A builder of packing and palletising machines leases most of them out. They are moved often, run hard by crews who don't own them, and lose power with loads hanging on an axis. For these axes it needs a brushless servo motor with a holding brake and an absolute multi-turn encoder, so that nothing drops and no axis has to find its home again. A site fitter must be able to change the whole motor with hand tools and the cables already there.

The need is 5,000 motors a year. The maker is an electric motor works. Its fast sheet press is limited to 10 t, and its assembly line has no time for shims or fitting by hand.

| Need | Target or limit |
|---|---|
| Output | 2.6 kW: 6.2 N m at 4,000 rpm; 8.25 N m at stall; 20.3 N m peak |
| Duty | continuous, in still air at 40 °C, on a metal plate 300 × 300 × 12 mm |
| Supply | 460 V three-phase drive; 24 V DC for the brake; 9 V for the encoder |
| Holding torque, no power | 10.2 N m |
| Position | 1,024 sine periods a turn, 4,096 turns |
| Rotor inertia, brake included | at most 5.5 kg cm² |
| Shaft load | 820 N radial at the middle of the shaft end, 20,000 h |
| Machine face | FF130: 110 mm pilot, four 10 mm holes on a 130 mm circle |
| Shaft end | 24 j6, reaching 50 mm ahead of the mounting face, keyway for a key 8 × 7 × 40, M8 centre thread |
| Cables | three slim bayonet plugs pointing to the shaft end; rings 30.2 mm (power, feedback) and 21.6 mm (brake) |
| Room | 125 mm wide, 250 mm behind the mounting face, 100 mm above the axis |
| Mass | at most 10.5 kg |
| Protection | IP51 with the shaft level; a shaft seal can be added |
| Factory cost | at most 480 euros |

# The design

**1. Five cases set the sizes**

They are heat at stall, heat at full speed, peak torque, holding without power, and the side load. That load sits 25 mm ahead of the mounting face. With bearing centres 17.0 and 190.2 mm behind the face, the front bearing takes 820 × 215.2 / 173.2 = 1,019 N and the rear one 199 N.

**2. No gears, and a long thin rotor**

A smaller motor with a 2:1 reducer would have to turn at 8,000 rpm, and would add backlash. So the rotor sits on the output shaft. The stator bore is 54 mm and the stack 76.2 mm. The peak asks for 20.3 / (2π × 0.027² × 0.0762) = 58 kPa of shear at the bore, of which hot magnets are estimated to give 57.

The room would allow a motor 10% fatter, with a stack 17% shorter. The active rotor, 3.2 of the total 5.0 kg cm², would then grow by 21%. Even with a shorter shaft the total comes to about 5.6, over the limit.

**3. Twelve separate teeth**

A one-piece ring has about 1,100 mm of cut edge. At 0.5 mm and 375 N/mm² that needs 206 kN, twice what the fast press gives. Its slots would also open only 2.0 mm at the bore, too narrow for a needle carrying 1.18 mm wire. Single teeth need about 26 kN and are wound in the open, 40 turns each.

The sheet is 0.5 mm M400-50A, 147 to a stack. Eight poles turn the flux at 4 × 4000 / 60 = 267 Hz, so 0.35 mm sheet would run cooler. It would take about 210 sheets a stack and dearer strip. The cost limit decides for 0.5 mm.

The winding gives 0.75 N m per ampere of amplitude, so stall takes 11 A. At 4,000 rpm it generates 0.75 / 1.5 × 419 × √1.5 = 257 V, which leaves the 460 V drive a margin.

**4. The housing grips the stator, hot or cold**

The stator ring measures 102.17 mm free and the housing bore 102. At 125 °C the aluminium has outgrown the steel by 102 × 11.4e-6 × 105 = 0.12 mm, so 0.05 mm of grip remains. That holds an estimated 400 N m at nominal sizes. A grooved pin is a second hold against turning.

A die-cast body would need draft: 170 mm at 1° is 3 mm a side, all to be bored away. An extrusion has none. Its cut-away corners stay 10 mm from the bolt centres, so an M8 head 13 mm across is reached from behind.

**5. Smooth turning from one core part**

Twelve teeth and eight poles cog every 15°. Three equal core sections, each set 5° on from the last, cancel most of it. Each section has three keyways and goes on the shaft by a different one, so one sintering tool makes all three.

**6. The brake goes inside the rear bearing**

Behind the bearing, its 45 mm of length would leave the encoder on a long overhang. Inside, the encoder sits on a stub 11 mm long and is reached by removing one cover.

- Six springs of 94 N press an armature and a 76 mm disc against a fixed plate. At a mean radius of 35.1 mm and a friction of 0.35, the disc slips at 2 × 0.35 × 565 × 0.0351 = 13.9 N m.
- Spacers ground to 12.0 mm set the 0.2 mm gap without shims.
- The coil's pull, hot and on 21.6 V, is estimated at 1,190 N across 0.2 mm and 610 N across a worn 0.4 mm.
- A notch in the top of the brake lets the stator's leads pass in a moulded duct.

**7. One bearing locates, the other floats**

Between cold and hot, the housing outgrows the shaft by about 0.2 mm. The front 6305 is therefore held by a retaining ring, and the rear 6204 slides under a wave spring, which also takes up length errors. The brake's spigot stops 1.3 mm short of the rear bearing. An O-ring in each seat stops the outer ring from creeping in hot aluminium.

With a catalogue rating of 22.5 kN, the front bearing lasts (22,500 / 1,019)³ = 10,800 million turns, or 45,000 h at 4,000 rpm. Shaft stress at its centre is about 25 N/mm² with peak torque added, a tenth of C45's endurance of about 250, which leaves room for notches. Ahead of the bearing, the bore has room for a 25 × 62 × 7 seal.

**8. Three plugs in one row**

Flying leads would be torn in moves, so the rear casting carries a box with three receptacles. The two large rings clear each other by 1.1 mm, and clear the housing by 0.8 mm. Wider plugs don't fit.

Inside, three keyed plugs join the receptacles to the stator, thermal switches and brake. The box lid slopes, which gives access to the wiring from behind.

**Making**

- Front flange, rear casting, lid and cover: die-cast A380. The flange and rear casting are machined only at seats, joints and holes.
- Housing: 6063-T6 extrusion, sawn, bored, drilled and tapped; two hot-surface signs are to be printed on its paint.
- Shaft: C45, turned, milled and ground.
- Rotor cores and brake hub: sintered steel, bored for their press fits.
- Armature and brake plate: blanked S235, ground on both faces. The magnet body is turned S235.
- Friction disc: hot-pressed friction lining bonded with bakelite, faced to thickness.
- Tooth insulators and lead duct: moulded PPS-GF40.
- Gaskets under lid and cover: die-cut foam.
- Bought: bearings, rings, magnets, receptacles, plugs, thermal switches, encoder.

**Assembly**

1. Insulate and wind the teeth, close the ring from two halves, and add the thermal switches.
2. Shrink the housing on at 170 °C, pin it, pot the coil ends, and bond in the lead duct.
3. Fit O-ring, bearing and retaining ring to the flange, then screw it on.
4. Press cores on the shaft, bond magnets and wind the band. Add the hub, the brake, the rear bearing and the rear casting. The brake coil is fed meanwhile, so that the disc centres on its hub.
5. Guide this group in with a pilot bar in the M8 thread, because the magnets pull sideways.
6. Fit receptacles, inner plugs, earth lug and encoder, then close cover and lid.

For service, encoder and receptacles come off from outside. Bearings and brake need the rotor drawn out.

**Check against the brief**

- **Torque:** missed by the estimates, and to be tested. Estimates with hot magnets are 6.25 N m at speed, 8.2 at stall and 19.9 at peak. Stall is 0.6% short and peak 2%. The stack must grow to 81 mm: 19.9 × 81 / 76.2 = 21.2 N m, 4% over the need, which a run with hot magnets must confirm. That adds 5 mm of length, about 0.3 kg and about 0.2 kg cm². At speed only 0.8% is in hand, and there the longer core makes 6% more iron loss while the copper makes less. That balance has to be worked out before the stack is lengthened, and with it rotor cores, magnets, slot liners, housing and shaft.
- **Duty:** to be tested. At full speed 198 W × 0.35 K/W + 40 gives 109 °C at the housing. With 220 W and a bare plate at 0.40 K/W it is 128 °C, over the 125 °C that the shrink fit is sized for. The encoder needs a probe in the same run. The thermal switches open at 150 °C, so the coils' rise over the housing must be worked out, at stall too. At 128 °C the shrink fit keeps 0.17 − 102 × 11.4e-6 × 108 = 0.04 mm of grip, which still holds over 300 N m, less what the tolerances of ring and bore take; these must be set first. A housing this hot burns a hand, and the plugs leave no room for a guard round it. A hot-surface sign 20 mm high is therefore to be printed on each side in baked yellow ink, as a stuck one would be scraped off in moves; it isn't drawn yet. The machine needs a guard that lets air through wherever crews can reach the motor.
- **Supply:** met for 460 V and 9 V. On 24 V, release across the worn gap isn't shown: an estimated 610 N faces about 545 N of springs, which have by then eased from 565. A hot test must set the wear limit.
- **Holding:** to be tested. At a friction of 0.28 and a worn gap it is 10.7 N m. The brake has about 29 arc minutes of backlash. It is sized to hold a stopped shaft, and is no safety device for people under a hanging load. A hanging axis therefore needs a second spring-applied brake on the load's side, able by itself to stop and hold the load when power fails in motion; its size and cost are still to be worked out. That brake belongs to the machine, and no hanging axis may run without it. The buyer has yet to agree to it and to the guard. The longer stack holds up the motor's release; the model that follows doesn't have it yet.
- **Position:** met by the bought encoder, with 1,024 periods and 4,096 turns.
- **Inertia:** met, about 5.2 of the 5.5 kg cm² allowed, with the longer stack.
- **Shaft load:** met for rolling fatigue, at 45,000 h against 20,000. Grease life halves every 15 °C above 70 °C, to a sixth at 109 °C, so the bearings need high-temperature grease and FKM seals instead of NBR, then a test.
- **Machine face and shaft end:** met: 110 mm pilot, four 10 mm holes on 130 mm; 24 j6 × 50 mm, keyway for 8 × 7 × 40, M8.
- **Cables:** met, with the tight gaps named above.
- **Room:** met, at 113.6 mm wide, 230 mm behind the face with the longer stack, and 89 mm above the axis, against 125, 250 and 100 mm.
- **Mass:** met, about 9.4 of 10.5 kg with the longer stack.
- **Protection:** IP51 to be tested; the seal seat is there.
- **Cost:** not costed; that must be done before release. The 0.5 mm sheet, the extruded housing, the castings and the single core part serve it.

design.py (build123d, millimetres) builds the pieces and their assembly, and ends with product, the parts list, where each made piece names the folder of its shop programs. Its other words: bodies: what moves as one, the first standing still; joins: how the copies of a body hold; joints: a tree, each at 0 in the pose drawn; after: joints that move first; stops: copies that meet at the end of a range; springs: their two ends; cables: drawn only; order: each copy with the way it comes from, and how far; show: about six seconds of the product at work; stands: false if it is held, hung or bolted down; mounted: what a wall, door or bench holds; in_place: wound, tied or threaded where it sits; carries: the load of its use; yearly: how many are made in a year; spec: the ratings, loads, sizes and flows of such a product; drives: what moves each axis; tools: tool points with their payload. Part 1 of 3:

FILE: design.py
"""Low-inertia brushless servo motor, 2.6 kW at 4000 rpm, with holding brake and multi-turn encoder."""
import functools
import math

from build123d import *

# Pieces are drawn in the motor's frame: Z runs rearward from the mounting face, Y is up, X is to the right seen from behind.

# Fastenings and casting
PITCH = {2.5: 0.45, 3: 0.5, 4: 0.7, 8: 1.25}
CLEAR = {2.5: 2.9, 3: 3.4, 4: 4.5}
STOCK = 0.5                      # on cast faces that are machined
DRAFT = 2
LEAD_IN = 0.5

# Front flange: IEC 60072-1 face FF130
HALF = 56.8                      # half the square
FLANGE_T, FLANGE_R = 12.2, 7
BOLT_CIRCLE, BOLT_D = 130, 10
PILOT_D, PILOT_H = 110, 2.7
HUB_D, POCKET_D, POCKET_FLOOR = 71, 95, 22
STEP_D, STEP_Z, STEP_T, STEP_FLARE = 79, 3, 4.5, 8
RIB_W, HUB_SINK = 11.3, 0.3      # the hub's face lies a little under the ribs
CORED_Z, HUB_BACK_D, CONE_T = 4, 68.4, 2         # the flange is cored out from behind
RIM_CORE = (54, 48, 2.8)         # radius, arc, width
RIB_CORE = [(4.8, 35.5, 1.6), (4.8, 42, 1), (10.2, 42, 2), (10.2, 47.2, 2), (3, 48.6, 5)]       # across and along the rib
EAR_CORE, EAR_PIN = (8.5, 53.8, 57.6), (52, 37.8, 2.9)       # half width, from, to; x, y, diameter
MARK_AT, MARK_D, MARK_DEPTH, MARK_BOSS_D = (37, 26), 6.2, 0.8, 8.1
SCREW_R, SCREW_ANGLE, NOTCH_R, NOTCH_FLOOR = 60, 30, 4.5, 7.2
SCALLOP_R, SCALLOP_W = 51.4, 10.5
SPIGOT_END, HUB_END, HUB_BORE = 25.5, 28.5, 54
SPIGOT_PLAY = 0.03
LABEL_T, LABEL_ARC, LABEL_Z = 0.1, (-108, -76), (1, 18)

# Bearings and rings
FRONT_BEARING = (25, 62, 17)     # 6305-2RS; its bore in the hub also takes a shaft seal 25 x 62 x 7
FRONT_BEARING_Z = 8.5
FRONT_SHOULDERS = (35.6, 50)
RING_GROOVE_D, RING_GROOVE_W, RING_T = 65, 2.15, 2          # DIN 472, 62 x 2
REAR_BEARING, REAR_INNER_D = (20, 47, 14), 28.6             # 6204-2RS
CLIP_GROOVE_D, CLIP_GROOVE_W, CLIP_T = 23.9, 1.3, 1.2       # DIN 471, 25 x 1.2
WAVE_H = 2
FRONT_CREEP_Z, REAR_CREEP_Z = 16, 7      # grooves of the O-rings that keep the outer rings from creeping in the hot aluminium

# Housing
HOUSING_L = 170
RIB_TOP, RIB_LOW, SIDE_FLAT, GROOVE_ROOT, CHANNEL = 35, 24.5, 12.5, (50.6, 19.8), 42.6
STATOR_SEAT_D, REAR_BORE_D = 102, 101
SEAT_RELIEF = (1.5, 0.3)         # width and depth, so that the stack's edge reaches its shoulder
CORD, CORD_GAP, CORD_SEAT = 1.5, 1.2, 2          # O-rings at both ends
HOUSING_TAP = 12
RATING_LABEL, RATING_LABEL_Z = (50, 70), 125     # under the housing
JOINT_Z = FLANGE_T + HOUSING_L

# Rear casting, from its joint face
EAR_T, REAR_L = 3, 34.3
PAD_FOOT, PAD_CHAMFER = 25, 50.5
END_HALF, END_PAD, END_FOOT, END_NECK, END_CHAMFER = 53.8, (21, -30.3), 22, (34, 39), 47.8
FLUTE_AT, FLUTE_DEPTH = 17.5, 1.3
BOX_HALF, BOX_END_HALF, BOX_LOW, BOX_TOP, BOX_FRONT = 43.5, 35, 56.9, 89, -7.8
SLOT_X, SLOT_SIZE = 19, (18, 3, 1)
SEAT_Y, SEAT_Z, SEAT_ANGLE = 87.3, -1.8, 31          # the lid's seat starts here and falls to the rear
WALL, BOX_FLOOR, WEB_T = 2.8, 60, 4
REAR_SPIGOT_L, REAR_SPIGOT_BORE, REAR_SPIGOT_PLAY = 5, 96, 0.08
BRAKE_SEAT_Z, BOSS_D, BOSS_END, LIP_D = -2.3, 55, 19, 40
REAR_BEARING_Z = 1               # clear of the brake's spigot, for the front bearing's end play and the housing's growth when hot
WINDOW_HALF, WINDOW_LOW, WELL_HALF = 18, 28.6, 23           # ways for the leads
ENCODER_SEAT_Z, ENCODER_SCREW_X, ENCODER_TAP = 20, 32, 7
EARTH_AT, EARTH_Z, EARTH_TAP, LUG_T, LUG_L = (25.5, 30.5), 12, 8, 0.8, 14
EARTH_WASHER = (9, 4.3, 0.5)     # DIN 137 for M4, pressed flat
COVER_SCREWS = [(s * x, y) for x, y in ((48, -24.5), (28.4, 44), (9, -46.4)) for s in (1, -1)]
COVER_BOSS_D, COVER_TAP = 8.3, 9
PAD_CORE_AT, PAD_CORE_D, PAD_CORE_L = (50.3, -28.3), 4.5, 20
LID_SCREW_X, LID_SCREW_Y, LID_TAP = 36, 21, 6.5
BOX_INSIDE_Z, PANEL_STOCK = 0.2, 0.3

# Lid, cover and gaskets
GASKET_T, GASKET_GAP = 1.5, 1    # sponge, squeezed by a third when the pads round the screws seat
LID_PAD_D, COVER_PAD_D = 5.4, 6.4
LID_RIM, LID_H, LID_WALL, LID_MARGIN, LID_SCALLOP_D = 1.2, 2.5, 1.5, 1, 7
LID_WASHER = (6, 3.2, 0.4)       # DIN 6798 for M3, pressed flat: its teeth cut the paint and earth the lid
COVER_T, COVER_TOP, DOME_D, DOME_FLAT, DOME_R = 1.5, 57, 85, 50, 45
LENGTH = 225                     # mounting face to rear end

# Receptacles: shielded bayonet shells 10 and 16 of the slim Trident TNM series (flange, screw pitch, barrel, bore, panel hole).
# They take that series' plugs, with coupling rings of 21.6 and 30.2; the wider rings of military plugs don't fit.
SHELL_10, SHELL_16 = (23.8, 18.3, 15, 12.7, 13), (31, 24.6, 25.4, 22.3, 22)
RECEPTACLE_Y = 72.7
RECEPTACLES = {"Brake": (31.3, SHELL_10), "Power": (3.5, SHELL_16), "Feedback": (-27.8, SHELL_16)}
RECEPTACLE_T, BARREL_L, INSERT_BACK, CRIMP_L = 2.3, 11.3, 6, 3
PANEL_GASKET_T, PANEL_GAP = 0.8, 0.65            # free, and squeezed by a fifth
KEYWAYS, BAYONETS = (-5, -55, -130, -165), (30, 150, 270)
PANEL_TAP, CONTACT_WELL, SHELL_FOOT = 5.8, 7, 1.6
BOND_ARM_W, BOND_EYE_D = 3, 4.2  # from each barrel to its four screws, inside the flange

# Keyed connectors between the receptacles' tails and the leads of stator and brake (ways, pitch, place)
LINKS = {"Phase": (3, 4.2, (4.2, 42.6)), "Switch": (2, 3, (-7.5, 42.6)), "Coil": (2, 4.2, (0, 32.3))}
LINK_H, LINK_WALL, LINK_KEY, SOCKET_L, NOSE_L, GRIP_L, BARB = 5.4, 0.6, 1.2, 12, 7, 5, 0.4
DUCT_WALL, DUCT_Z, DUCT_END = 1.2, 140, JOINT_Z + WEB_T + 1
DUCT_BED = LINKS["Phase"][2][1] - LINK_H / 2
LEAD_WAY = (16.5, 38.2, 5.5)     # half width, floor and corner radius of the brake's notch for the duct

# Shaft: end 24 j6 x 50, centre thread M8, and an empty keyway DIN 6885 that takes a key 8 x 7 x 40
SHAFT_D, SHAFT_L, SHAFT_STEP = 24, 50, -2.5
KEYWAY_W, KEYWAY_DEPTH, KEYWAY_L, RUN_OUT_D, KEYWAY_ANGLE = 8, 4, 39, 19, -112
SHAFT_THREAD, SHAFT_TAP = 8, 19
COLLAR_D, CORE_SEAT_D, WAIST_D, HUB_SEAT_D, STUB_D, STUB_TAP = 33, 30, 28, 25, 10, 9
BEARING_FIT, CORE_FIT, HUB_FIT, SLIP_FIT = 0.01, 0.03, 0.03, 0.02

# Stator: twelve segments, 40 turns of 1.18 mm wire on each, four in series to a phase, in star
STACK_Z, STACK_L, TEETH = 42, 76.2, 12
LAMINATIONS, LAMINATION_T = 147, 0.5             # the rest of the stack's length is varnish
LAMINATION_PITCH = (STACK_L - LAMINATION_T) / (LAMINATIONS - 1)
INTERLOCK_X, INTERLOCK, INTERLOCK_H = 38, (5, 3), 0.2         # a half-sheared tab, by which the die stacks the sheets; a second would close an eddy loop
STATOR_BORE = 54
STATOR_FIT = 0.17                # the free ring is 102.17, shrunk in at 170 C; 0.05 is left at the housing's highest 125 C, and holds 400 N m
STATOR_SQUEEZE = 0.035           # about so far the fit drives each segment inward, as yoke and joints give; the sheets stand as fitted
STATOR_PIN, STATOR_PIN_Z, BACK_GROOVE = (4, 8), 104, (4.2, 48.5)      # the pin is a second hold against turning; width and floor of its groove
TOOTH_W, YOKE_X, TIP_X, TIP_EDGE = 8.5, 44.5, 29.3, (27.7, 6)
TONGUE_AT, TONGUE_R = 48.5, 1
PEGS, PEG_PLAY = ((46, 2.5), (29, 1.8)), 0.2     # the outer peg places the insulator; the inner one, in a slot, only lines it up
LINER_T, SLOT_R = 0.25, 0.6
LINER_LAP, LINER_LIP_X = 2.5, 41                 # how far the paper laps each insulator; where its lip on the separator ends
SEPARATOR, SEPARATOR_OVER = (29.5, 45.5), 8      # from, to; how far it stands out of the stack
SADDLE_H, SADDLE_R, COIL_WALL_T, INNER_WALL, OUTER_WALL = LINER_LAP + 1.5, 1.5, 1.6, (27.6, 8), (22.6, 10.3)      # inner: back, height; outer: width, height
COIL_STEPS = ((29.8, 35, 3.3), (35, 39.6, 4.7), (39.6, 44, 5.9))       # from, to, build
WIRE_D, TAIL_START, TAIL_FINISH, TAIL_H = 1.2, 42, 32.5, 13
FRONT_POTTING_H, REAR_POTTING_H = 13, 11.5
STACK_END = STACK_Z + STACK_L

# Thermal switches: one on each phase's coil at the star point, buried in the front potting, away from the coils' ends
SWITCH_SIZE, SWITCH_X, SWITCH_CAP_T, SWITCH_ANGLES = (8, 5, 2.8), 31.4, 0.4, (120, 150, 180)
SWITCH_LEAD_D, SWITCH_LEAD_AT, SWITCH_LEAD_H = 1.3, (49.5, 1), 11.1        # the leads run back through the segment's groove
SWITCH_H = SADDLE_H + COIL_STEPS[1][2] + SWITCH_CAP_T

# Rotor: eight poles in three sections, each a third of the 15 degree cogging period on from the last
POLES, SECTIONS, SKEW = 8, 3, 5
SECTION_L = STACK_L / SECTIONS
CORE_AF, MAGNET_D, MAGNET_W, BAND_T = 45, 52, 16.4, 0.4
CORE_RIB_H, CORE_HOLES = 1, (18.8, 4)            # radius and diameter of a hole under each pole, where little flux runs, for a low inertia
CORE_KEY, CORE_KEY_DEPTH, CORE_KEYWAY_TO = (4, 4, 70), 2.5, 16.8       # the key only clocks the sections; their fit carries the torque
CORE_KEY_Z = STACK_END + 5 - CORE_KEY[2] / 2     # it stands out of the seat, so that a section finds it before the fit grips
POLE_ANGLES = [360 / POLES * (k + 0.5) for k in range(POLES)]
CORE_KEYWAYS = [(k - 1) * (3 * 360 / POLES - SKEW) for k in range(SECTIONS)]      # each section goes on by another of its keyways

# Brake, rated 10.2 N m: six springs of 94 N on two faces at a mean radius of 35.1 slip at 13.9 N m with a friction of 0.35, and 11.1 with 0.28
BRAKE_D, BRAKE_BORE, BRAKE_L, BRAKE_SPIGOT_L = 94, 28, 28, 2
COIL_GROOVE = (53, 73, 22.5)
BRAKE_CIRCLE, BRAKE_TAP, BRAKE_PAD_D = 42, 10, 9
DOWEL, DOWEL_ANGLE, DOWEL_PLAY = (4, 16), 210, 0.2
SPRING_CIRCLE, SPRING_POCKET_D = 42, 7
SPRING_D, SPRING_WIRE, SPRING_COILS, SPRING_L, SPRING_FREE = 6.6, 1.3, 12, 22, 27.8
AIR_GAP, ARMATURE_T, DISC_T, PLATE_T = 0.2, 5.8, 6, 4.8
ARMATURE_BORE, NOTCH_PLAY = 35, 0.1
DISC_D, DISC_BAND_D, DISC_RELIEF = 76, 64, 0.5
PLATE_D, PLATE_BORE, PLATE_SINK_D, SPACER_D, SPACER_BORE = 98, 52, 9, 7, 4.2
HUB_AF, HUB_R, HUB_L, HUB_PLAY = 36, 5, 20, 0.08         # with the notches' play, 29 arc minutes of backlash
HUB_NOSE = (0.2, 0.8, 30)        # land, height and angle of the lead-in for the disc
HUB_KEY, HUB_KEY_DEPTH, HUB_KEYWAY_TO = (8, 7, 18), 4, 15.8            # DIN 6885
BRAKE_ANGLES = (30, 150, 270)
SPACER_L = AIR_GAP + ARMATURE_T + DISC_T
POLE_Z = JOINT_Z + BRAKE_SEAT_Z - BRAKE_L
ARMATURE_Z = POLE_Z - AIR_GAP - ARMATURE_T
DISC_Z = ARMATURE_Z - DISC_T
PLATE_Z = DISC_Z - PLATE_T
HUB_Z, HUB_ANGLE = ARMATURE_Z - 0.6 - HUB_L, KEYWAY_ANGLE + 90

# Encoder, from its spring plate
ENCODER_D, ENCODER_L, ENCODER_HUB_D, ENCODER_SOCKET, ENCODER_WEB = 50, 16, 16, 7, 3
TETHER_T, CODE_DISC_Z, BOARD_D, BOARD_Z, BOARD_T = 0.3, 5.5, 47, 11.5, 1.6
ENCODER_FOOT_Y, TETHER_BORE, TETHER_PAD_D = 17, 18, 6.4
TETHER_BEAM_W, TETHER_SLIT_W, TETHER_BEAMS = 1, 1, (40, 28)      # lengths of the beams along X and along Y
PLUG_Y, PLUG_SIZE, PLUG_PITCH = (21, 29), (9, 4), 2
PLUG_WAYS = (7, 6, 5, 4, 0, 1, 3, 2)             # the plug's way for each feedback pin
ENCODER_Z = JOINT_Z + ENCODER_SEAT_Z
SHAFT_END = ENCODER_Z + ENCODER_SOCKET

UP = (Align.CENTER, Align.CENTER, Align.MIN)
DOWN = (Align.CENTER, Align.CENTER, Align.MAX)
HALF_TURN = Location((0, 0, 0), (180, 0, 0))


def tan(degrees):
    return math.tan(math.radians(degrees))


def polar(r, degrees):
    return r * math.cos(math.radians(degrees)), r * math.sin(math.radians(degrees))


def both_sides(half):
    """The corners of a right half, from the bottom up, and those of its mirror image."""
    return [*half, *((-x, *rest) for x, *rest in reversed(half))]


def outline(corners):
    """A face through corners (x, y) or (x, y, radius)."""
    with BuildSketch(mode=Mode.PRIVATE) as face:
        with BuildLine():
            ends = []
            for before, corner, after in zip([corners[-1], *corners], corners, [*corners[1:], corners[0]]):
                at, radius = Vector(corner[:2]), corner[2] if len(corner) > 2 else 0
                back, on = (Vector(before[:2]) - at).normalized(), (Vector(after[:2]) - at).normalized()
                half = math.acos(back.dot(on)) / 2
                ends.append((at + back * (radius / math.tan(half)), at + on * (radius / math.tan(half))))
                if radius:
                    ThreePointArc(ends[-1][0], at + (back + on).normalized() * (radius / math.sin(half) - radius), ends[-1][1])
            for (_, start), (end, _) in zip(ends, [*ends[1:], ends[0]]):
                Line(start, end)
        make_face()
    face = face.sketch.face()
    return face if face.normal_at().Z > 0 else -face


def turned(corners, mode=Mode.ADD):
    """Revolves corners (r, z) or (r, z, radius) about Z."""
    return revolve(Plane.XZ * outline(corners), Axis.Z, mode=mode)


def drafted(corners, start, end, draft=DRAFT, mode=Mode.ADD, plane=Plane.XY):
    """A prism that narrows by its draft from the height start to the height end."""
    face = plane.offset(start) * outline(corners)
    return extrude(face if end > start else -face, abs(end - start), taper=draft, mode=mode)


def die_core(corners, start, end, draft=DRAFT, plane=Plane.XY, radius=0.8):
    """The steel that forms a pocket: a drafted prism with the edge of its tip rounded."""
    with BuildPart(mode=Mode.PRIVATE) as steel:
        drafted(corners, start, end, draft, plane=plane)
        fillet(steel.faces().sort_by(Axis((0, 0, 0), plane.z_dir * (end - start)))[-1].edges(), radius)
    add(steel.part)


def post(d, start, end, draft=DRAFT, mode=Mode.ADD):
    """A round boss or core pin at the current locations, d across at the height end and wider toward start."""
    with Locations(Plane((0, 0, start), z_dir=(0, 0, end - start))):
        return Cone(d / 2 + abs(end - start) * tan(draft), d / 2, abs(end - start), align=UP, mode=mode)


def drilled_depth(d, depth):
    """How deep the tap drill's point goes, from the surface, for a thread of that depth."""
    return depth + 2.5 * PITCH[d] + (d - PITCH[d]) / 2 / tan(70)


def tapped(d, depth):
    """A blind tapped hole at each current location, along its -Z."""
    core, point = (d - PITCH[d]) / 2, drilled_depth(d, depth)
    with BuildPart(mode=Mode.PRIVATE) as hole:
        turned([(0, 0), (d / 2, 0), (d / 2, -depth), (core, -depth), (core, core / tan(70) - point), (0, -point)])
    add(hole.part, mode=Mode.SUBTRACT)


def facing_front(z):
    return Plane((0, 0, z), x_dir=(-1, 0, 0), z_dir=(0, 0, -1))


FLANGE_SCREWS = [polar(SCREW_R, 90 * k + s * SCREW_ANGLE) for k in range(4) for s in (1, -1)]
REAR_SCREWS = [polar(SCREW_R, 90 + s * a) for a in (90 - SCREW_ANGLE, 180 - SCREW_ANGLE) for s in (1, -1)]
PANEL_SCREWS = [(x + i * shell[1] / 2, RECEPTACLE_Y + j * shell[1] / 2) for x, shell in RECEPTACLES.values() for i in (1, -1) for j in (1, -1)]
MOUNT_SCREWS = SPACERS = [polar(BRAKE_CIRCLE, a) for a in BRAKE_ANGLES]
DOWEL_AT = polar(BRAKE_CIRCLE, DOWEL_ANGLE)
SPRINGS = [polar(SPRING_CIRCLE, 60 * k) for k in range(6)]
LINK_WAYS = {kind: [(x + (k - (ways - 1) / 2) * pitch, y) for k in range(ways)] for kind, (ways, pitch, (x, y)) in LINKS.items()}
LINK_W = {kind: ways * pitch + 2 * LINK_WALL for kind, (ways, pitch, _) in LINKS.items()}
BRAKE_LEADS = LINK_WAYS["Coil"][::-1]
ENCODER_FEET = [(0, s * ENCODER_FOOT_Y) for s in (1, -1)]
ENCODER_SCREWS = [(s * ENCODER_SCREW_X, 0) for s in (1, -1)]
LID_SCREWS = [(s * LID_SCREW_X, LID_SCREW_Y) for s in (1, -1)]
# On the lid's seat, x runs across, y down the slope and z outward.
LID_SEAT = Plane((0, SEAT_Y, SEAT_Z), x_dir=(-1, 0, 0), z_dir=(0, *polar(1, SEAT_ANGLE)))
LID_L = (REAR_L - SEAT_Z) / polar(1, SEAT_ANGLE)[0]
BEARING_END = FRONT_BEARING_Z + FRONT_BEARING[2]
LIP_Z = REAR_BEARING_Z + REAR_BEARING[2] + WAVE_H


@functools.cache
def flange_casting():
    """The front flange as it leaves the die."""
    front, back, lean = -PILOT_H - STOCK, FLANGE_T + STOCK, tan(DRAFT)
    bore, spigot = FRONT_BEARING[1] / 2 - STOCK, STATOR_SEAT_D / 2 + STOCK
    under_step = STEP_Z + STEP_T

    def cone(z):
        return STEP_D / 2 + (z - STEP_Z) * tan(STEP_FLARE)

    with BuildPart() as casting:
        drafted(both_sides([(HALF, -HALF, FLANGE_R), (HALF, HALF, FLANGE_R)]), back, -STOCK)
        turned([(0, front), (PILOT_D / 2 + STOCK, front), (PILOT_D / 2 + STOCK + 0.1, -STOCK), (spigot + 0.3, back), (spigot, SPIGOT_END),
                (HUB_BACK_D / 2, SPIGOT_END), (HUB_BACK_D / 2 - 0.2, HUB_END, 1), (0, HUB_END)])
        turned([(0, front), (bore, front), (bore - 0.5, BEARING_END - STOCK), (HUB_BORE / 2 - STOCK - 0.2, BEARING_END - STOCK), (HUB_BORE / 2 - STOCK, HUB_END), (0, HUB_END)], Mode.SUBTRACT)
        turned([(HUB_D / 2, front), (POCKET_D / 2, front), (POCKET_D / 2 - (POCKET_FLOOR - front) * lean, POCKET_FLOOR, 1.5),
                (cone(POCKET_FLOOR), POCKET_FLOOR, 1.5), (STEP_D / 2, STEP_Z, 0.5), (HUB_D / 2 + (STEP_Z - front) * lean, STEP_Z, 0.8)], Mode.SUBTRACT)
        with BuildPart(mode=Mode.PRIVATE) as rib:
            root = RIB_W / 2 + (POCKET_FLOOR + 1 - front) * lean
            extrude(Plane.YZ.offset(bore + 1) * outline([(-RIB_W / 2, front), (RIB_W / 2, front), (root, POCKET_FLOOR + 1), (-root, POCKET_FLOOR + 1)]), POCKET_D / 2 - bore)
        with PolarLocations(0, 4, 45):
            add(rib.part)
        marks = [Location((0, 0, 0), (0, 0, 90 * k)) * Location((MARK_AT[0], s * MARK_AT[1])) for k in range(4) for s in (1, -1)]
        with Locations(*marks):
            post(MARK_BOSS_D, POCKET_FLOOR + 1, front, 1.5)
            post(MARK_D, front, MARK_DEPTH - PILOT_H, mode=Mode.SUBTRACT)
        with Locations(*(Location(mark.position.normalized() * (STEP_D / 2 + 2.5)) for mark in marks)):
            post(MARK_BOSS_D - 0.8, POCKET_FLOOR + 1, STEP_Z + 0.5, 1.5)
        with BuildPart(mode=Mode.PRIVATE) as relief:
            x, y = polar(SCREW_R, SCREW_ANGLE)
            r = NOTCH_R + (NOTCH_FLOOR + STOCK) * lean
            tip, out = x - r / tan(22.5), HALF + 3
            drafted([(tip, y + r, r), (out, y + r - (out - tip)), (out, y + r + 1.2), (HALF - 1.6, y + r)], -STOCK, NOTCH_FLOOR)
            drafted([(SCALLOP_R, -SCALLOP_W / 2, 2), (SCALLOP_R + 6, -SCALLOP_W / 2 - 5), (SCALLOP_R + 6, SCALLOP_W / 2 + 5), (SCALLOP_R, SCALLOP_W / 2, 2)],
                    front, -STOCK, 5, plane=Plane.XY.rotated((0, 0, SCREW_ANGLE)))
            mirror(about=Plane.XZ)
        with PolarLocations(0, 4):
            add(relief.part, mode=Mode.SUBTRACT)
        with PolarLocations(BOLT_CIRCLE / 2, 4, 45):
            post(BOLT_D - 1.4, -STOCK, back, mode=Mode.SUBTRACT)
        turned([(HUB_BACK_D / 2, SPIGOT_END), (HUB_BACK_D / 2 + (SPIGOT_END - under_step) * lean, under_step, 1.2), (cone(under_step) - CONE_T, under_step, 1.2), (cone(SPIGOT_END) - CONE_T, SPIGOT_END)], Mode.SUBTRACT)
        with BuildPart(mode=Mode.PRIVATE) as cores:
            radius, arc, width = RIM_CORE
            slot = [(radius - width / 2, back), (radius - width / 2 + 0.3, CORED_Z, 0.8), (radius + width / 2 - 0.3, CORED_Z, 0.8), (radius + width / 2, back)]
            revolve(Plane.XZ.rotated((0, 0, -arc / 2)) * outline(slot), Axis.Z, arc)
            diagonal = Plane.XY.rotated((0, 0, -45))
            die_core(both_sides(RIB_CORE), SPIGOT_END, CORED_Z, 1.5, diagonal)
            die_core(both_sides([(EAR_CORE[0], EAR_CORE[1], 1.5), (EAR_CORE[0], EAR_CORE[2], 1.5)]), back, CORED_Z, plane=diagonal)
            with Locations(EAR_PIN[:2], EAR_PIN[1::-1]):
                post(EAR_PIN[2], back, CORED_Z + 0.5)
        with PolarLocations(0, 4):
            add(cores.part, mode=Mode.SUBTRACT)
    return casting.part


def make_front_flange():
    seat, pilot, spigot, far = FRONT_BEARING[1] / 2, PILOT_D / 2, (STATOR_SEAT_D - SPIGOT_PLAY) / 2, 2 * HALF
    hub = HUB_SINK - PILOT_H
    with BuildPart() as flange:
        add(flange_casting())
        turned([(0, -PILOT_H - 1), (far, -PILOT_H - 1), (far, 0), (pilot, 0), (pilot, LEAD_IN - PILOT_H), (pilot - LEAD_IN, -PILOT_H),
                (HUB_D / 2 + 2 * HUB_SINK, -PILOT_H), (HUB_D / 2 + HUB_SINK, hub), (seat + LEAD_IN, hub), (seat, hub + LEAD_IN),
                (seat, FRONT_BEARING_Z - RING_GROOVE_W), (RING_GROOVE_D / 2, FRONT_BEARING_Z - RING_GROOVE_W), (RING_GROOVE_D / 2, FRONT_BEARING_Z), (seat, FRONT_BEARING_Z),
                (seat, BEARING_END), (HUB_BORE / 2, BEARING_END), (HUB_BORE / 2, HUB_END + 1), (0, HUB_END + 1)], Mode.SUBTRACT)
        with Locations((0, 0, FRONT_CREEP_Z)):
            Cylinder(seat + CORD_GAP, RING_GROOVE_W, align=UP, mode=Mode.SUBTRACT)
        turned([(far, FLANGE_T), (far, SPIGOT_END + 1), (spigot - 2, SPIGOT_END + 1), (spigot, SPIGOT_END - 1), (spigot, FLANGE_T)], Mode.SUBTRACT)
        with Locations(facing_front(0)):
            with PolarLocations(BOLT_CIRCLE / 2, 4, 45):
                CounterSinkHole(BOLT_D / 2, BOLT_D / 2 + LEAD_IN, FLANGE_T, 90)
            with Locations(*FLANGE_SCREWS):
                Hole(CLEAR[4] / 2, FLANGE_T)
    return flange.part


def housing_section(grooves=True):
    side = [(HALF, SIDE_FLAT, 3), (*GROOVE_ROOT, 1.5), (HALF, RIB_LOW, 1)] * grooves
    quarter = [*side, (HALF, RIB_TOP, 1), (CHANNEL, RIB_TOP, 4), (RIB_TOP, CHANNEL, 4), (RIB_TOP, HALF, 4.8)]
    return both_sides([*((x, -y, r) for x, y, r in reversed(quarter)), *quarter])


def make_housing():
    front, rear, stop = STATOR_SEAT_D / 2, REAR_BORE_D / 2, STACK_END - FLANGE_T
    with BuildPart() as housing:
        extrude(outline(housing_section()), HOUSING_L)
        turned([(0, 0), (front + CORD_GAP, 0), (front + CORD_GAP, CORD_SEAT), (front + 0.3, CORD_SEAT), (front, CORD_SEAT + 0.3),
                (front, stop - SEAT_RELIEF[0]), (front + SEAT_RELIEF[1], stop - SEAT_RELIEF[0]), (front + SEAT_RELIEF[1], stop), (rear, stop),
                (rear, HOUSING_L - CORD_SEAT - 0.3), (rear + 0.3, HOUSING_L - CORD_SEAT), (rear + CORD_GAP, HOUSING_L - CORD_SEAT), (rear + CORD_GAP, HOUSING_L), (0, HOUSING_L)], Mode.SUBTRACT)
        with Locations(facing_front(0)), Locations(*FLANGE_SCREWS):
            tapped(4, HOUSING_TAP)
        with Locations(Plane.XY.offset(HOUSING_L)), Locations(*REAR_SCREWS):
            tapped(4, HOUSING_TAP)
        with Locations(Plane((0, -HALF, STATOR_PIN_Z - FLANGE_T), z_dir=(0, -1, 0))):
            Hole(STATOR_PIN[0] / 2, STATOR_PIN[1])
    return housing.part


def rear_section(half, pad, foot, neck, chamfer, top):
    """The rear casting's outline: a foot, a pad on each side, and the neck that carries the box."""
    return both_sides([(foot, -half, 2), (foot, -chamfer, 2), (CHANNEL, pad[1], 2), (half, pad[1], 2), (half, pad[0], 2), (chamfer, pad[0], 2), (*neck, 2), (neck[0], top, 2)])


def end_section(top):
    return rear_section(END_HALF, END_PAD, END_FOOT, END_NECK, END_CHAMFER, top)


def room_section():
    """The mouth of the encoder's room."""
    half, slant = END_HALF - WALL, 0.42 * WALL
    return both_sides([(END_FOOT - WALL, -half, 2), (END_FOOT - WALL, slant - END_CHAMFER, 2), (CHANNEL - slant, END_PAD[1] + WALL, 2), (half, END_PAD[1] + WALL, 2),
                       (half, END_PAD[0] - WALL, 2), (END_CHAMFER - slant, END_PAD[0] - WALL, 2), (END_NECK[0] - WALL, END_NECK[1] - slant, 2), (END_NECK[0] - WALL, COVER_TOP - WALL, 3)])


def box_half(z):
    return BOX_HALF + (BOX_END_HALF - BOX_HALF) * max(z, 0) / REAR_L


def window_section():
    """The way for the duct and the brake's socket through the web."""
    top = REAR_SPIGOT_BORE / 2 - 0.6
    return both_sides([(WINDOW_HALF, WINDOW_LOW, 3), (WINDOW_HALF, top - 3.1, 3), (WINDOW_HALF / 3, top, 12)])


@functools.cache
def encoder_room():
    """The hollow behind the web, round its bosses."""
    with BuildPart() as room:
        die_core(room_section(), REAR_L + STOCK, WEB_T, 1.2)
        turned([(0, WEB_T - 1), (BOSS_D / 2 + 2, WEB_T - 1), (BOSS_D / 2 + 2, WEB_T), (BOSS_D / 2 + 0.5, WEB_T, 1), (BOSS_D / 2, BOSS_END), (0, BOSS_END)], Mode.SUBTRACT)
        with Locations(*COVER_SCREWS):
            post(COVER_BOSS_D, WEB_T, REAR_L + STOCK, 0.7, Mode.SUBTRACT)
        for x, y in COVER_SCREWS[-2:]:
            drafted([(x - 3, -HALF), (x + 3, -HALF), (x + 3, y), (x - 3, y)], WEB_T, REAR_L + STOCK, 0.7, Mode.SUBTRACT)
        drafted(both_sides([(ENCODER_SCREW_X, -2.2), (ENCODER_SCREW_X, 2.2)]), WEB_T, BOSS_END, mode=Mode.SUBTRACT)
        with Locations(*ENCODER_SCREWS):
            post(7, WEB_T, ENCODER_SEAT_Z + STOCK, mode=Mode.SUBTRACT)
        with Locations(EARTH_AT):
            post(8, WEB_T, EARTH_Z + STOCK, mode=Mode.SUBTRACT)
        post(LIP_D - 2 * STOCK - 0.2, BOSS_END, LIP_Z - STOCK)
    return room.part


@functools.cache
def box_room():
    """The hollow of the connector box, open toward the lid, with a well down to the encoder's room."""
    above = Plane((0, 0, 0), x_dir=(-1, 0, 0), z_dir=(0, 1, 0))
    near, far = BOX_INSIDE_Z, REAR_L - WALL
    with BuildPart() as room:
        die_core(both_sides([(box_half(near) - 3.1, near, 1.5), (box_half(far) - 3.1, far, 3)]), BOX_TOP, BOX_FLOOR, 1, above)
        for x, y in LID_SCREWS:
            z = LID_SEAT.from_local_coords((x, y)).Z
            drafted([(x + i * 4.2, z + j, 4) for i, j in ((-1, -7.5), (1, -7.5), (1, 5), (-1, 5))], BOX_FLOOR, BOX_TOP, 1, Mode.SUBTRACT, above)
        drafted(both_sides([(WELL_HALF, WEB_T + 3, 3), (WELL_HALF, far - 2, 3)]), BOX_FLOOR, COVER_TOP - WALL - 2, plane=above)
    return room.part


@functools.cache
def rear_casting():
    """The rear end shield with its connector box, as it leaves the die."""
    end, face = REAR_L + STOCK, -STOCK
    spigot, seat = REAR_BORE_D / 2 + STOCK, BRAKE_SEAT_Z - STOCK
    with BuildPart() as casting:
        extrude(Plane.XY.offset(face) * outline(housing_section(False)), EAR_T - face)
        loft([Plane.XY.offset(EAR_T) * outline(rear_section(HALF, (RIB_LOW, -RIB_TOP), PAD_FOOT, (RIB_TOP, CHANNEL), PAD_CHAMFER, BOX_LOW + 4)),
              Plane.XY.offset(end) * outline(end_section(BOX_LOW + 4))], ruled=True)
        with BuildPart(mode=Mode.PRIVATE) as run_out:
            groove = outline([(HALF + 1, SIDE_FLAT - 1.2), (HALF + 1, RIB_LOW + 0.7), (*GROOVE_ROOT, 1.5)])
            extrude(Plane.XY.offset(face) * groove, 8, dir=(2, 0, 1))
            flute = outline([(HALF + 1, FLUTE_AT - 8), (HALF + 1, FLUTE_AT + 8), (HALF - FLUTE_DEPTH, FLUTE_AT)])
            extrude(Plane.XY.offset(face) * flute, REAR_L, dir=(-tan(1), 0, 1))
            mirror(about=Plane.XZ)
            mirror(about=Plane.YZ)
        add(run_out.part, mode=Mode.SUBTRACT)
        with BuildPart():
            front = both_sides([(BOX_HALF, BOX_LOW, 1), (BOX_HALF, BOX_TOP, 2)])
            drafted(front, 0, BOX_FRONT - PANEL_STOCK, 1)
            loft([outline(front), Plane.XY.offset(end) * outline(both_sides([(BOX_END_HALF, BOX_LOW + 1.2, 1), (BOX_END_HALF, BOX_TOP, 2)]))], ruled=True)
            foot = LID_SEAT.from_local_coords((0, LID_L + 5))
            extrude(Plane.YZ * outline([(SEAT_Y, SEAT_Z), (foot.Y, foot.Z), (BOX_TOP + 1, foot.Z), (BOX_TOP + 1, SEAT_Z - 0.2)]), HALF, both=True, mode=Mode.SUBTRACT)
            with BuildSketch(Plane.XZ.offset(-BOX_TOP)), Locations(*both_sides([(SLOT_X, (BOX_FRONT + SEAT_Z) / 2)])):
                SlotOverall(*SLOT_SIZE[:2])
            extrude(amount=SLOT_SIZE[2], both=True, mode=Mode.SUBTRACT)
        extrude(Plane.XY.offset(face) * outline(both_sides([(RIB_TOP, HALF - 4), (RIB_TOP, BOX_LOW + 2)])), EAR_T - face)
        turned([(spigot + 0.1, face), (spigot, -REAR_SPIGOT_L), (REAR_SPIGOT_BORE / 2 + 0.1, -REAR_SPIGOT_L), (REAR_SPIGOT_BORE / 2 - 0.1, face)])
        post(BOSS_D, face, seat, 5)
        with Locations(*MOUNT_SCREWS):
            post(BRAKE_PAD_D, face, seat, 5)
        add(encoder_room(), mode=Mode.SUBTRACT)
        add(box_room(), mode=Mode.SUBTRACT)
        post(REAR_BEARING[1] - 2 * STOCK - 0.8, seat, LIP_Z - STOCK, 1.2, Mode.SUBTRACT)
        drafted(window_section(), face, WEB_T, mode=Mode.SUBTRACT)
        with Locations(*COVER_SCREWS):
            post(2.5, end, end - 8, 1.5, Mode.SUBTRACT)
        with Locations(*both_sides([PAD_CORE_AT])):
            post(PAD_CORE_D, face, PAD_CORE_L, mode=Mode.SUBTRACT)
        for x, shell in RECEPTACLES.values():
            with Locations((x, RECEPTACLE_Y)):
                post(shell[4], BOX_FRONT - PANEL_STOCK, BOX_INSIDE_Z + 1, 1.5, Mode.SUBTRACT)
    return casting.part


def make_rear_casting():
    spigot, seat = (REAR_BORE_D - REAR_SPIGOT_PLAY) / 2, REAR_BEARING[1] / 2 + BEARING_FIT
    with BuildPart() as rear:
        add(rear_casting())
        with BuildPart(mode=Mode.SUBTRACT):
            extrude(outline(both_sides([(HALF + 2, -HALF - 2), (HALF + 2, BOX_LOW + STOCK)])), BOX_FRONT - 1)
            turned([(0, 0), (spigot, 0), (spigot, LEAD_IN - REAR_SPIGOT_L), (spigot - LEAD_IN - 1, -REAR_SPIGOT_L - 1), (0, -REAR_SPIGOT_L - 1)], Mode.SUBTRACT)
        turned([(0, BRAKE_SEAT_Z - 1), (BRAKE_D / 2 + STOCK, BRAKE_SEAT_Z - 1), (BRAKE_D / 2 + STOCK, BRAKE_SEAT_Z), (seat + LEAD_IN, BRAKE_SEAT_Z), (seat, BRAKE_SEAT_Z + LEAD_IN),
                (seat, LIP_Z), (LIP_D / 2, LIP_Z), (LIP_D / 2, BOSS_END + 0.2), (0, BOSS_END + 0.2)], Mode.SUBTRACT)
        with Locations((0, 0, REAR_CREEP_Z)):
            Cylinder(REAR_BEARING[1] / 2 + CORD_GAP, CORD_SEAT, align=UP, mode=Mode.SUBTRACT)
        split(bisect_by=Plane.XY.offset(BOX_FRONT))
        split(bisect_by=Plane.XY.offset(REAR_L), keep=Keep.BOTTOM)
        for places, z, d, depth in ((ENCODER_SCREWS, ENCODER_SEAT_Z, 3, ENCODER_TAP), ([EARTH_AT], EARTH_Z, 4, EARTH_TAP)):
            with Locations(Plane.XY.offset(z)), Locations(*places):
                Cylinder(5, 2 * STOCK, align=UP, mode=Mode.SUBTRACT)
                tapped(d, depth)
        with Locations(Plane.XY.offset(REAR_L)), Locations(*COVER_SCREWS):
            tapped(4, COVER_TAP)
        with Locations(*REAR_SCREWS, *MOUNT_SCREWS):
            Hole(CLEAR[4] / 2, WEB_T + 0.1)
        with Locations(DOWEL_AT):
            Hole((DOWEL[0] + DOWEL_PLAY) / 2, WEB_T + 0.1)
        with Locations(facing_front(BOX_FRONT)), Locations(*((-x, y) for x, y in PANEL_SCREWS)):
            tapped(2.5, PANEL_TAP)
        with Locations(LID_SEAT), Locations(*LID_SCREWS):
            tapped(3, LID_TAP)
    return rear.part


def lid_section(inset=0, radius=1.5):
    near, far = 0.2 + inset, LID_L - inset
    return both_sides([(box_half(LID_SEAT.from_local_coords((0, y)).Z) - 0.3 - inset, y, radius) for y in (near, far)])


def make_box_lid():
    """A rim and a raised panel with a soft edge, which gives way round the two screws."""
    with BuildPart() as lid:
        drafted(lid_section(LID_MARGIN, 5), LID_RIM, LID_H, 45)
        fillet(lid.faces().sort_by(Axis.Z)[-1].edges(), 3)
        with Locations(*LID_SCREWS):
            post(LID_SCALLOP_D, LID_H, LID_RIM, 25, Mode.SUBTRACT)
        drafted(lid_section(), 0, LID_RIM, 3)
        with Locations(*LID_SCREWS):
            post(LID_PAD_D, 0, -GASKET_GAP, 3)
            post(CLEAR[3], -GASKET_GAP, LID_RIM, mode=Mode.SUBTRACT)
        drafted(both_sides([(LID_SCREW_X - 6, WALL + 2, 3), (LID_SCREW_X - 6, LID_L - WALL - 2, 3)]), 0, LID_H - LID_WALL, 20, Mode.SUBTRACT)
    return lid.part


def make_lid_washer():
    return tube(*LID_WASHER)


def make_encoder_cover():
    height, rim, flat = LENGTH - JOINT_Z - REAR_L - GASKET_GAP, DOME_D / 2, DOME_FLAT / 2
    with BuildPart() as cover:
        drafted(end_section(COVER_TOP), 0, COVER_T, 3)
        turned([(0, COVER_T), (rim, COVER_T), (rim - 2, COVER_T + 1.4, 3), (flat, height, DOME_R), (0, height)])
        turned([(0, 0), (rim - 1, 0), (rim - 2.8, 1.3, 2), (flat - 0.3, height - COVER_T - 0.2, DOME_R - COVER_T), (0, height - COVER_T - 0.2)], Mode.SUBTRACT)
        with Locations(*COVER_SCREWS):
            post(COVER_PAD_D, 0, -GASKET_GAP, 3)
            post(CLEAR[4], -GASKET_GAP, COVER_T, mode=Mode.SUBTRACT)
    return cover.part


def shaft_profile():
    """The shaft's corners (r, z) from the drive end to the encoder's stub."""
    steps = [(SHAFT_D, -SHAFT_L, 1), (FRONT_BEARING[0] + BEARING_FIT, SHAFT_STEP, 0.5), (COLLAR_D, BEARING_END, 0.5)]
    falls = [(COLLAR_D, STACK_Z, 0.3), (CORE_SEAT_D + CORE_FIT, STACK_END + 1, 0.4), (WAIST_D, HUB_Z, 0.3), (HUB_SEAT_D + HUB_FIT, JOINT_Z + REAR_BEARING_Z, 0.3),
             (REAR_BEARING[0] + BEARING_FIT, JOINT_Z + REAR_BEARING_Z + REAR_BEARING[2] + 1, 0.8), (STUB_D - SLIP_FIT, SHAFT_END, 0.5)]
    corners = []
    for d, z, chamfer_size in steps:
        below = corners[-1][0] if corners else 0
        corners += [(below, z)] * (0 < below < d / 2 - chamfer_size - 0.1) + [(below if below > d / 2 - chamfer_size - 0.1 else d / 2 - chamfer_size, z), (d / 2, z + chamfer_size)]
    for (d, z, chamfer_size), (after, *_) in zip(falls, [*falls[1:], (0,)]):
        corners += [(d / 2, z - chamfer_size), (d / 2 - chamfer_size, z)] + [(after / 2, z)] * bool(after)
    return corners


def shaft_lands():
    """Lengths (diameter, from, to) that are ground under their seat's size, so that the front bearing and the hub slide up to where they grip."""
    return [(FRONT_BEARING[0] - SLIP_FIT, SHAFT_STEP, FRONT_BEARING_Z), (HUB_SEAT_D - SLIP_FIT, HUB_Z + HUB_L - HUB_KEY[0] / 2 - 1, JOINT_Z + REAR_BEARING_Z)]


def make_shaft():
    floor = SHAFT_D / 2 - KEYWAY_DEPTH
    with BuildPart() as shaft:
        turned([(0, -SHAFT_L), *shaft_profile(), (0, SHAFT_END)])
        for d, start, end in shaft_lands():
            turned([(d / 2, start), (d, start), (d, end), (d / 2, end)], Mode.SUBTRACT)
        groove = HUB_Z + HUB_L
        turned([(CLIP_GROOVE_D / 2, groove), (HUB_SEAT_D, groove), (HUB_SEAT_D, groove + CLIP_GROOVE_W), (CLIP_GROOVE_D / 2, groove + CLIP_GROOVE_W)], Mode.SUBTRACT)
        with BuildSketch(Plane.XZ):
            SlotCenterPoint((floor + RUN_OUT_D / 2, -SHAFT_L), (floor + RUN_OUT_D / 2, KEYWAY_L - SHAFT_L), RUN_OUT_D)
        extrude(amount=KEYWAY_W / 2, both=True, mode=Mode.SUBTRACT)
        for (width, height, length), z, bed in ((HUB_KEY, HUB_Z + HUB_L / 2, HUB_SEAT_D / 2 - HUB_KEY_DEPTH), (CORE_KEY, CORE_KEY_Z, CORE_SEAT_D / 2 - CORE_KEY_DEPTH)):
            with BuildSketch(Plane.ZX.offset(bed)), Locations((z, 0)):
                SlotOverall(length, width)
            extrude(amount=height, mode=Mode.SUBTRACT)
        with Locations(facing_front(-SHAFT_L)):
            tapped(SHAFT_THREAD, SHAFT_TAP)
        turned([(0, -SHAFT_L), (SHAFT_THREAD / 2 + 1, -SHAFT_L), (0, SHAFT_THREAD / 2 + 1 - SHAFT_L)], Mode.SUBTRACT)
        with Locations((0, 0, SHAFT_END)):
            tapped(4, STUB_TAP)
    return shaft.part


def make_front_bearing_inner():
    bore, shoulder, width = FRONT_BEARING[0] / 2, FRONT_SHOULDERS[0] / 2, FRONT_BEARING[2]
    with BuildPart() as ring:
        turned([(bore, 0, 1.5), (shoulder, 0), (shoulder, width), (bore, width, 1.5)])
    return ring.part


def make_front_bearing_outer():
    inner, shoulder, rim, width = FRONT_SHOULDERS[0] / 2 + 0.05, FRONT_SHOULDERS[1] / 2, FRONT_BEARING[1] / 2, FRONT_BEARING[2]
    with BuildPart() as ring:
        turned([(inner, 1.5), (shoulder, 1.5), (shoulder, 0), (rim, 0, 1), (rim, width, 1), (shoulder, width), (shoulder, width - 1.5), (inner, width - 1.5)])
    return ring.part


def tube(outer, bore, length):
    with BuildPart() as ring:
        with BuildSketch():
            Circle(outer / 2)
            Circle(bore / 2, mode=Mode.SUBTRACT)
        extrude(amount=length)
    return ring.part


def make_bearing_seal():
    return tube(FRONT_SHOULDERS[1], FRONT_SHOULDERS[0] + 0.1, 1)


def make_retaining_ring():
    with BuildPart() as ring:
        with BuildSketch():
            Circle(RING_GROOVE_D / 2)
            with Locations((0, -1.2)):
                Circle(RING_GROOVE_D / 2 - 4, mode=Mode.SUBTRACT)
            for s in (1, -1):
                add(outline([(s * 7.3, -30.4), (s * 7.3, -24.6, 1), (s * 11.5, -23.2, 1.5), (s * 16, -26.5), (s * 14, -28.4)]))
            with Locations((0, -RING_GROOVE_D / 2)):
                Rectangle(14.6, 16, mode=Mode.SUBTRACT)
            with Locations((10.8, -26.8), (-10.8, -26.8)):
                Circle(1.4, mode=Mode.SUBTRACT)
        extrude(amount=RING_T)
    return ring.part


def contact_places(kind):
    """Places of the insert, seen from the plug: those with a pin first. Also the number of pins, and their diameter."""
    if kind == "Brake":
        return [polar(3, a) for a in (90, -90, 0, 180)], 2, 1.5
    if kind == "Power":
        return [polar(5.4, a) for a in (135, 45, -45, -135)], 4, 2.4
    outer, inner = [polar(7.5, 90 - 30 * k) for k in range(12)], [polar(3.9, 90 - 60 * k) for k in range(6)]
    return [*outer[:6], *inner[:4], *outer[6:], *inner[4:], (0, 0)], 10, 1.5


def flange_sketch(shell, bore=0):
    with BuildSketch(mode=Mode.PRIVATE) as sketch:
        RectangleRounded(shell[0], shell[0], 2.5)
        with GridLocations(shell[1], shell[1], 2, 2):
            Circle(CLEAR[2.5] / 2, mode=Mode.SUBTRACT)
        if bore:
            Circle(bore / 2, mode=Mode.SUBTRACT)
    return sketch.sketch


def insert_face(kind):
    return RECEPTACLE_T + BARREL_L - (2 if kind == "Power" else 3.5)

@functools.cache
def shell_body(kind):
    """A barrel whose foot lies in the flange: a lip, and four arms whose eyes the screws clamp, which earths the shell and the cable's screen"""
    _, pitch, barrel, bore, _ = RECEPTACLES[kind][1]
    with BuildPart() as body:
        turned([(bore / 2, -SHELL_FOOT), (barrel / 2, -SHELL_FOOT), (barrel / 2, BARREL_L, 0.4), (bore / 2, BARREL_L, 0.2)])
        with BuildSketch(Plane.XY.offset(-SHELL_FOOT)):
            Circle(barrel / 2 + 0.8)
            with PolarLocations(0, 2, 45, 180):
                Rectangle(pitch * math.sqrt(2), BOND_ARM_W)
            Circle((bore + barrel) / 4, mode=Mode.SUBTRACT)
        extrude(amount=SHELL_FOOT / 2)
        with GridLocations(pitch, pitch, 2, 2):
            Cylinder(BOND_EYE_D / 2, RECEPTACLE_T, align=DOWN)
            Hole(CLEAR[2.5] / 2, RECEPTACLE_T)
    return body.part


def make_receptacle(kind):
    """The moulded body of a receptacle: flange and insert."""
    shell, (places, _, pin) = RECEPTACLES[kind][1], contact_places(kind)
    face, barrel = insert_face(kind), shell_body(kind)
    with BuildPart() as body:
        extrude(flange_sketch(shell), RECEPTACLE_T)
        fillet(body.faces().sort_by(Axis.Z)[-1].outer_wire().edges(), 0.6)
        with Locations((0, 0, RECEPTACLE_T)):
            add(barrel, mode=Mode.SUBTRACT)
        Cylinder(shell[3] / 2 - 1.1, face, align=UP)
        Cylinder(shell[4] / 2 - 0.5, INSERT_BACK, align=DOWN)
        with Locations((0, 0, face)):
            with Locations(*places):
                CounterBoreHole(pin / 2, pin * (1.2 if kind == "Power" else 1.05), CONTACT_WELL, face + INSERT_BACK)
            if kind == "Power":
                with PolarLocations(7.8, 4):
                    Hole(1.1, CONTACT_WELL)
    return body.part


def make_shell(kind):
    """The barrel, with keyways and bayonet pins; its foot is moulded into the flange."""
    _, _, barrel, bore, _ = RECEPTACLES[kind][1]
    with BuildPart() as shell:
        add(shell_body(kind))
        for angle, width in ((90, barrel / 8), *((a, barrel / 17) for a in KEYWAYS)):
            with Locations(Location((*polar(bore / 2, angle), 1), (0, 0, angle))):
                Box(barrel / 16, width, BARREL_L, align=UP, mode=Mode.SUBTRACT)
        for angle in BAYONETS:
            with Locations(Plane((*polar(barrel / 2 - 0.3, angle), BARREL_L - 2.6), z_dir=(*polar(1, angle), 0))):
                Cylinder(1, 1.5, align=UP)
    return shell.part


def make_pin(kind):
    """A contact, held in the insert between its crimp barrel and its collar."""
    r, tip, back, floor = contact_places(kind)[2] / 2, RECEPTACLE_T + BARREL_L - 1.8, -INSERT_BACK, insert_face(kind) - CONTACT_WELL
    with BuildPart() as pin:
        turned([(0, back - CRIMP_L), (r + 0.5, back - CRIMP_L), (r + 0.5, back), (r, back), (r, floor), (r + 0.5, floor), (r, floor + 1.5), (r, tip, 0.8 * r), (0, tip)])
    return pin.part


def link_nose(kind):
    """The outline of a plug's nose; one corner is cut off as a key."""
    x, y = LINK_W[kind] / 2 - LINK_WALL, LINK_H / 2 - LINK_WALL
    return outline([(-x, -y), (x - LINK_KEY, -y), (x, LINK_KEY - y), (x, y), (-x, y)])


def make_socket(kind):
    """From its mouth, with a window for the plug's barb; the contacts are left out"""
    with BuildPart() as socket:
        Box(LINK_W[kind], LINK_H, SOCKET_L, align=DOWN)
        extrude(link_nose(kind), -NOSE_L, mode=Mode.SUBTRACT)
        with Locations((0, LINK_H / 2, -NOSE_L / 2)):
            Box(2.4, LINK_H / 2, 2.2, mode=Mode.SUBTRACT)
    return socket.part


def make_plug(kind):
    top = LINK_H / 2 - LINK_WALL
    with BuildPart() as plug:
        Box(LINK_W[kind], LINK_H, GRIP_L, align=UP)
        extrude(link_nose(kind), -NOSE_L)
        chamfer(plug.edges().group_by(Axis.Z)[0], 0.3)
        extrude(Plane.YZ * outline([(top, -NOSE_L / 2 - 1), (top + BARB, 1 - NOSE_L / 2), (top, 1 - NOSE_L / 2)]), 1, both=True)
    return plug.part


def duct_walls():
    """The middles of the duct's three walls: beside the switch's lane, between the lanes, and beside that of the phases."""
    left, right = LINKS["Switch"][2][0] - LINK_W["Switch"] / 2, LINKS["Phase"][2][0] + LINK_W["Phase"] / 2
    return left - DUCT_WALL / 2, left + LINK_W["Switch"] + DUCT_WALL / 2, right + DUCT_WALL / 2


def make_lead_duct():
    """A trough along the top of the housing's bore. It keeps the stator's leads off the brake, and holds their sockets where the window passes over them."""
    bed, walls, half = DUCT_BED, duct_walls(), DUCT_WALL / 2
    foot, step, stop = STACK_END + REAR_POTTING_H, JOINT_Z - REAR_SPIGOT_L - 1, DUCT_END - SOCKET_L
    above = Plane.ZX.offset(bed)
    with BuildPart() as duct:
        drafted([(DUCT_Z, walls[0] - half), (DUCT_END, walls[0] - half), (DUCT_END, walls[2] + half), (DUCT_Z, walls[2] + half)], 0, -DUCT_WALL, 1, plane=above)
        for x, start in zip(walls, (DUCT_Z, foot, DUCT_Z)):
            drafted([(start, x - half), (DUCT_END, x - half), (DUCT_END, x + half), (start, x + half)], 0, REAR_BORE_D / 2 - bed, 0.7, plane=above)
        drafted([(stop - DUCT_WALL, walls[0]), (stop, walls[0]), (stop, walls[2]), (stop - DUCT_WALL, walls[2])], 0, DUCT_WALL, 1, plane=above)
        Cylinder(REAR_BORE_D / 2, DUCT_END, align=UP, mode=Mode.INTERSECT)
        extrude(Plane.YZ * outline([(bed + LINK_H - 1, step), (HALF, step - 3), (HALF, DUCT_END + 1), (bed + LINK_H - 1, DUCT_END + 1)]), HALF, both=True, mode=Mode.SUBTRACT)
    return duct.part


def screw(d, length, head):
    """A screw's shank under the corners (r, z) of its head."""
    tip = 0.12 * d
    return turned([(0, -length), (d / 2 - tip, -length), (d / 2, tip - length), (d / 2, 0), *head])


def make_socket_screw(length):
    with BuildPart() as part:
        screw(4, length, [(3.5, 0), (3.5, 3.6), (3.15, 4), (0, 4)])
        with BuildSketch(Plane.XY.offset(4)):
            RegularPolygon(1.5, 6, major_radius=False)
        extrude(amount=-2.2, mode=Mode.SUBTRACT)
    return part.part


def make_button_screw(length):
    with BuildPart() as part:
        screw(4, length, [(3.8, 0), (3.8, 0.35), (2.6, 2.2, 2.4), (0, 2.2)])
        with BuildSketch(Plane.XY.offset(2.2)):
            RegularPolygon(1.25, 6, major_radius=False)
        extrude(amount=-1.3, mode=Mode.SUBTRACT)
    return part.part


def make_countersunk_screw(length):
    with BuildPart() as part:
        screw(4, length, [(0, 0)])
        turned([(0, 0), (4.48, 0), (0, -4.48)])
        with BuildSketch():
            RegularPolygon(1.25, 6, major_radius=False)
        extrude(amount=-1.5, mode=Mode.SUBTRACT)
    return part.part


def make_dowel():
    with BuildPart() as dowel:
        Cylinder(DOWEL[0] / 2, DOWEL[1], align=UP)
        chamfer(dowel.edges().filter_by(GeomType.CIRCLE), DOWEL[0] / 10)
    return dowel.part


def make_pan_screw(d, length):
    head, height = {2.5: (5, 2.1), 3: (5.6, 2.4)}[d]
    with BuildPart() as part:
        screw(d, length, [(head / 2, 0), (head / 2, height, 0.55 * height), (0, height)])
        for plane in (Plane.XZ, Plane.YZ):
            extrude(plane * outline(both_sides([(0.15 * d, 0.3 * height), (0.55 * d, height + 0.1)])), 0.12 * d, both=True, mode=Mode.SUBTRACT)
    return part.part


def make_panel_gasket(shell):
    with BuildPart() as gasket:
        extrude(flange_sketch(shell, shell[4]), PANEL_GASKET_T)
    return gasket.part


def lid_gasket_sketch():
    near, far = lid_section()[:2]
    with BuildSketch(mode=Mode.PRIVATE) as sketch:
        add(outline(lid_section()))
        add(outline(both_sides([(near[0] - 4.2, near[1] + 3.2, 2), (far[0] - 2.8, far[1] - 3.2, 2)])), mode=Mode.SUBTRACT)
        for x, y in LID_SCREWS:
            s = math.copysign(1, x)
            add(outline([(x + s * 3, y - 7), (x + s * 1.5, y + 7), (x - s * 6, y + 6, 4), (x - s * 6, y - 6, 4)]))
            with Locations((x + s * 3, y)):
                SlotCenterToCenter(6, LID_PAD_D + 0.2, mode=Mode.SUBTRACT)
    return sketch.sketch


def make_lid_gasket():
    with BuildPart() as gasket:
        extrude(lid_gasket_sketch(), GASKET_T)
    return gasket.part


def cover_gasket_sketch():
    with BuildSketch(mode=Mode.PRIVATE) as opening:
        add(outline(room_section()))
        with Locations(*COVER_SCREWS):
            Circle(COVER_PAD_D / 2 + 3, mode=Mode.SUBTRACT)
    with BuildSketch(mode=Mode.PRIVATE) as sketch:
        add(outline(end_section(COVER_TOP)))
        add(opening.sketch.faces().sort_by(SortBy.AREA)[-1], mode=Mode.SUBTRACT)
        with Locations(*COVER_SCREWS):
            Circle(COVER_PAD_D / 2 + 0.05, mode=Mode.SUBTRACT)
    return sketch.sketch


def make_cover_gasket():
    with BuildPart() as gasket:
        extrude(cover_gasket_sketch(), GASKET_T)
    return gasket.part


def make_o_ring(bore):
    with BuildPart() as ring:
        Torus((bore + CORD) / 2, CORD / 2)
    return ring.part


def make_flange_label():
    wall = [(POCKET_D / 2 - (z + PILOT_H + STOCK) * tan(DRAFT), z) for z in LABEL_Z]
    with BuildPart() as label:
        section = outline([*wall, *((r - LABEL_T, z) for r, z in reversed(wall))])
        revolve(Plane.XZ.rotated((0, 0, LABEL_ARC[0])) * section, Axis.Z, LABEL_ARC[1] - LABEL_ARC[0])
    return label.part


def make_rating_label():
    with BuildPart() as label:
        with BuildSketch(Plane.XZ):
            RectangleRounded(*RATING_LABEL, 3)
        extrude(amount=LABEL_T)
    return label.part


def lamination_sketch():
    """One tooth with its share of the yoke, lying on +X; a tongue on one side fits the groove of the next."""
    half, rim, tooth = 180 / TEETH, (STATOR_SEAT_D + STATOR_FIT) / 2, TOOTH_W / 2
    side = [(0, TIP_EDGE[1]), TIP_EDGE, (TIP_X, tooth), (YOKE_X, tooth, SLOT_R), (YOKE_X, YOKE_X * tan(half)), (rim + 1, (rim + 1) * tan(half))]
    with BuildSketch(mode=Mode.PRIVATE) as sketch:
        add(outline([*side, *((x, -y, *r) for x, y, *r in reversed(side))]))
        Circle(rim, mode=Mode.INTERSECT)
        Circle(STATOR_BORE / 2, mode=Mode.SUBTRACT)
        with Locations(polar(TONGUE_AT, half)):
            Circle(TONGUE_R - SLIP_FIT)
        with Locations(polar(TONGUE_AT, -half)):
            Circle(TONGUE_R, mode=Mode.SUBTRACT)
        add(outline(across_tooth(BACK_GROOVE[1], rim + 1, BACK_GROOVE[0] / 2, 0.5)), mode=Mode.SUBTRACT)
        with Locations((PEGS[0][0], 0)):
            Circle(PEGS[0][1] / 2, mode=Mode.SUBTRACT)
        with Locations((PEGS[1][0], 0)):
            SlotCenterToCenter(2 * PEG_PLAY, PEGS[1][1], mode=Mode.SUBTRACT)
    return sketch.sketch


def make_lamination():
    with BuildPart() as lamination:
        extrude(lamination_sketch(), LAMINATION_T)
        with Locations((INTERLOCK_X, 0)):
            Box(*INTERLOCK, LAMINATION_T + INTERLOCK_H, align=UP)
            Box(*INTERLOCK, INTERLOCK_H, align=UP, mode=Mode.SUBTRACT)
    return lamination.part


def across_tooth(x0, x1, half, radius):
    return [(x0, -half, radius), (x1, -half, radius), (x1, half, radius), (x0, half, radius)]
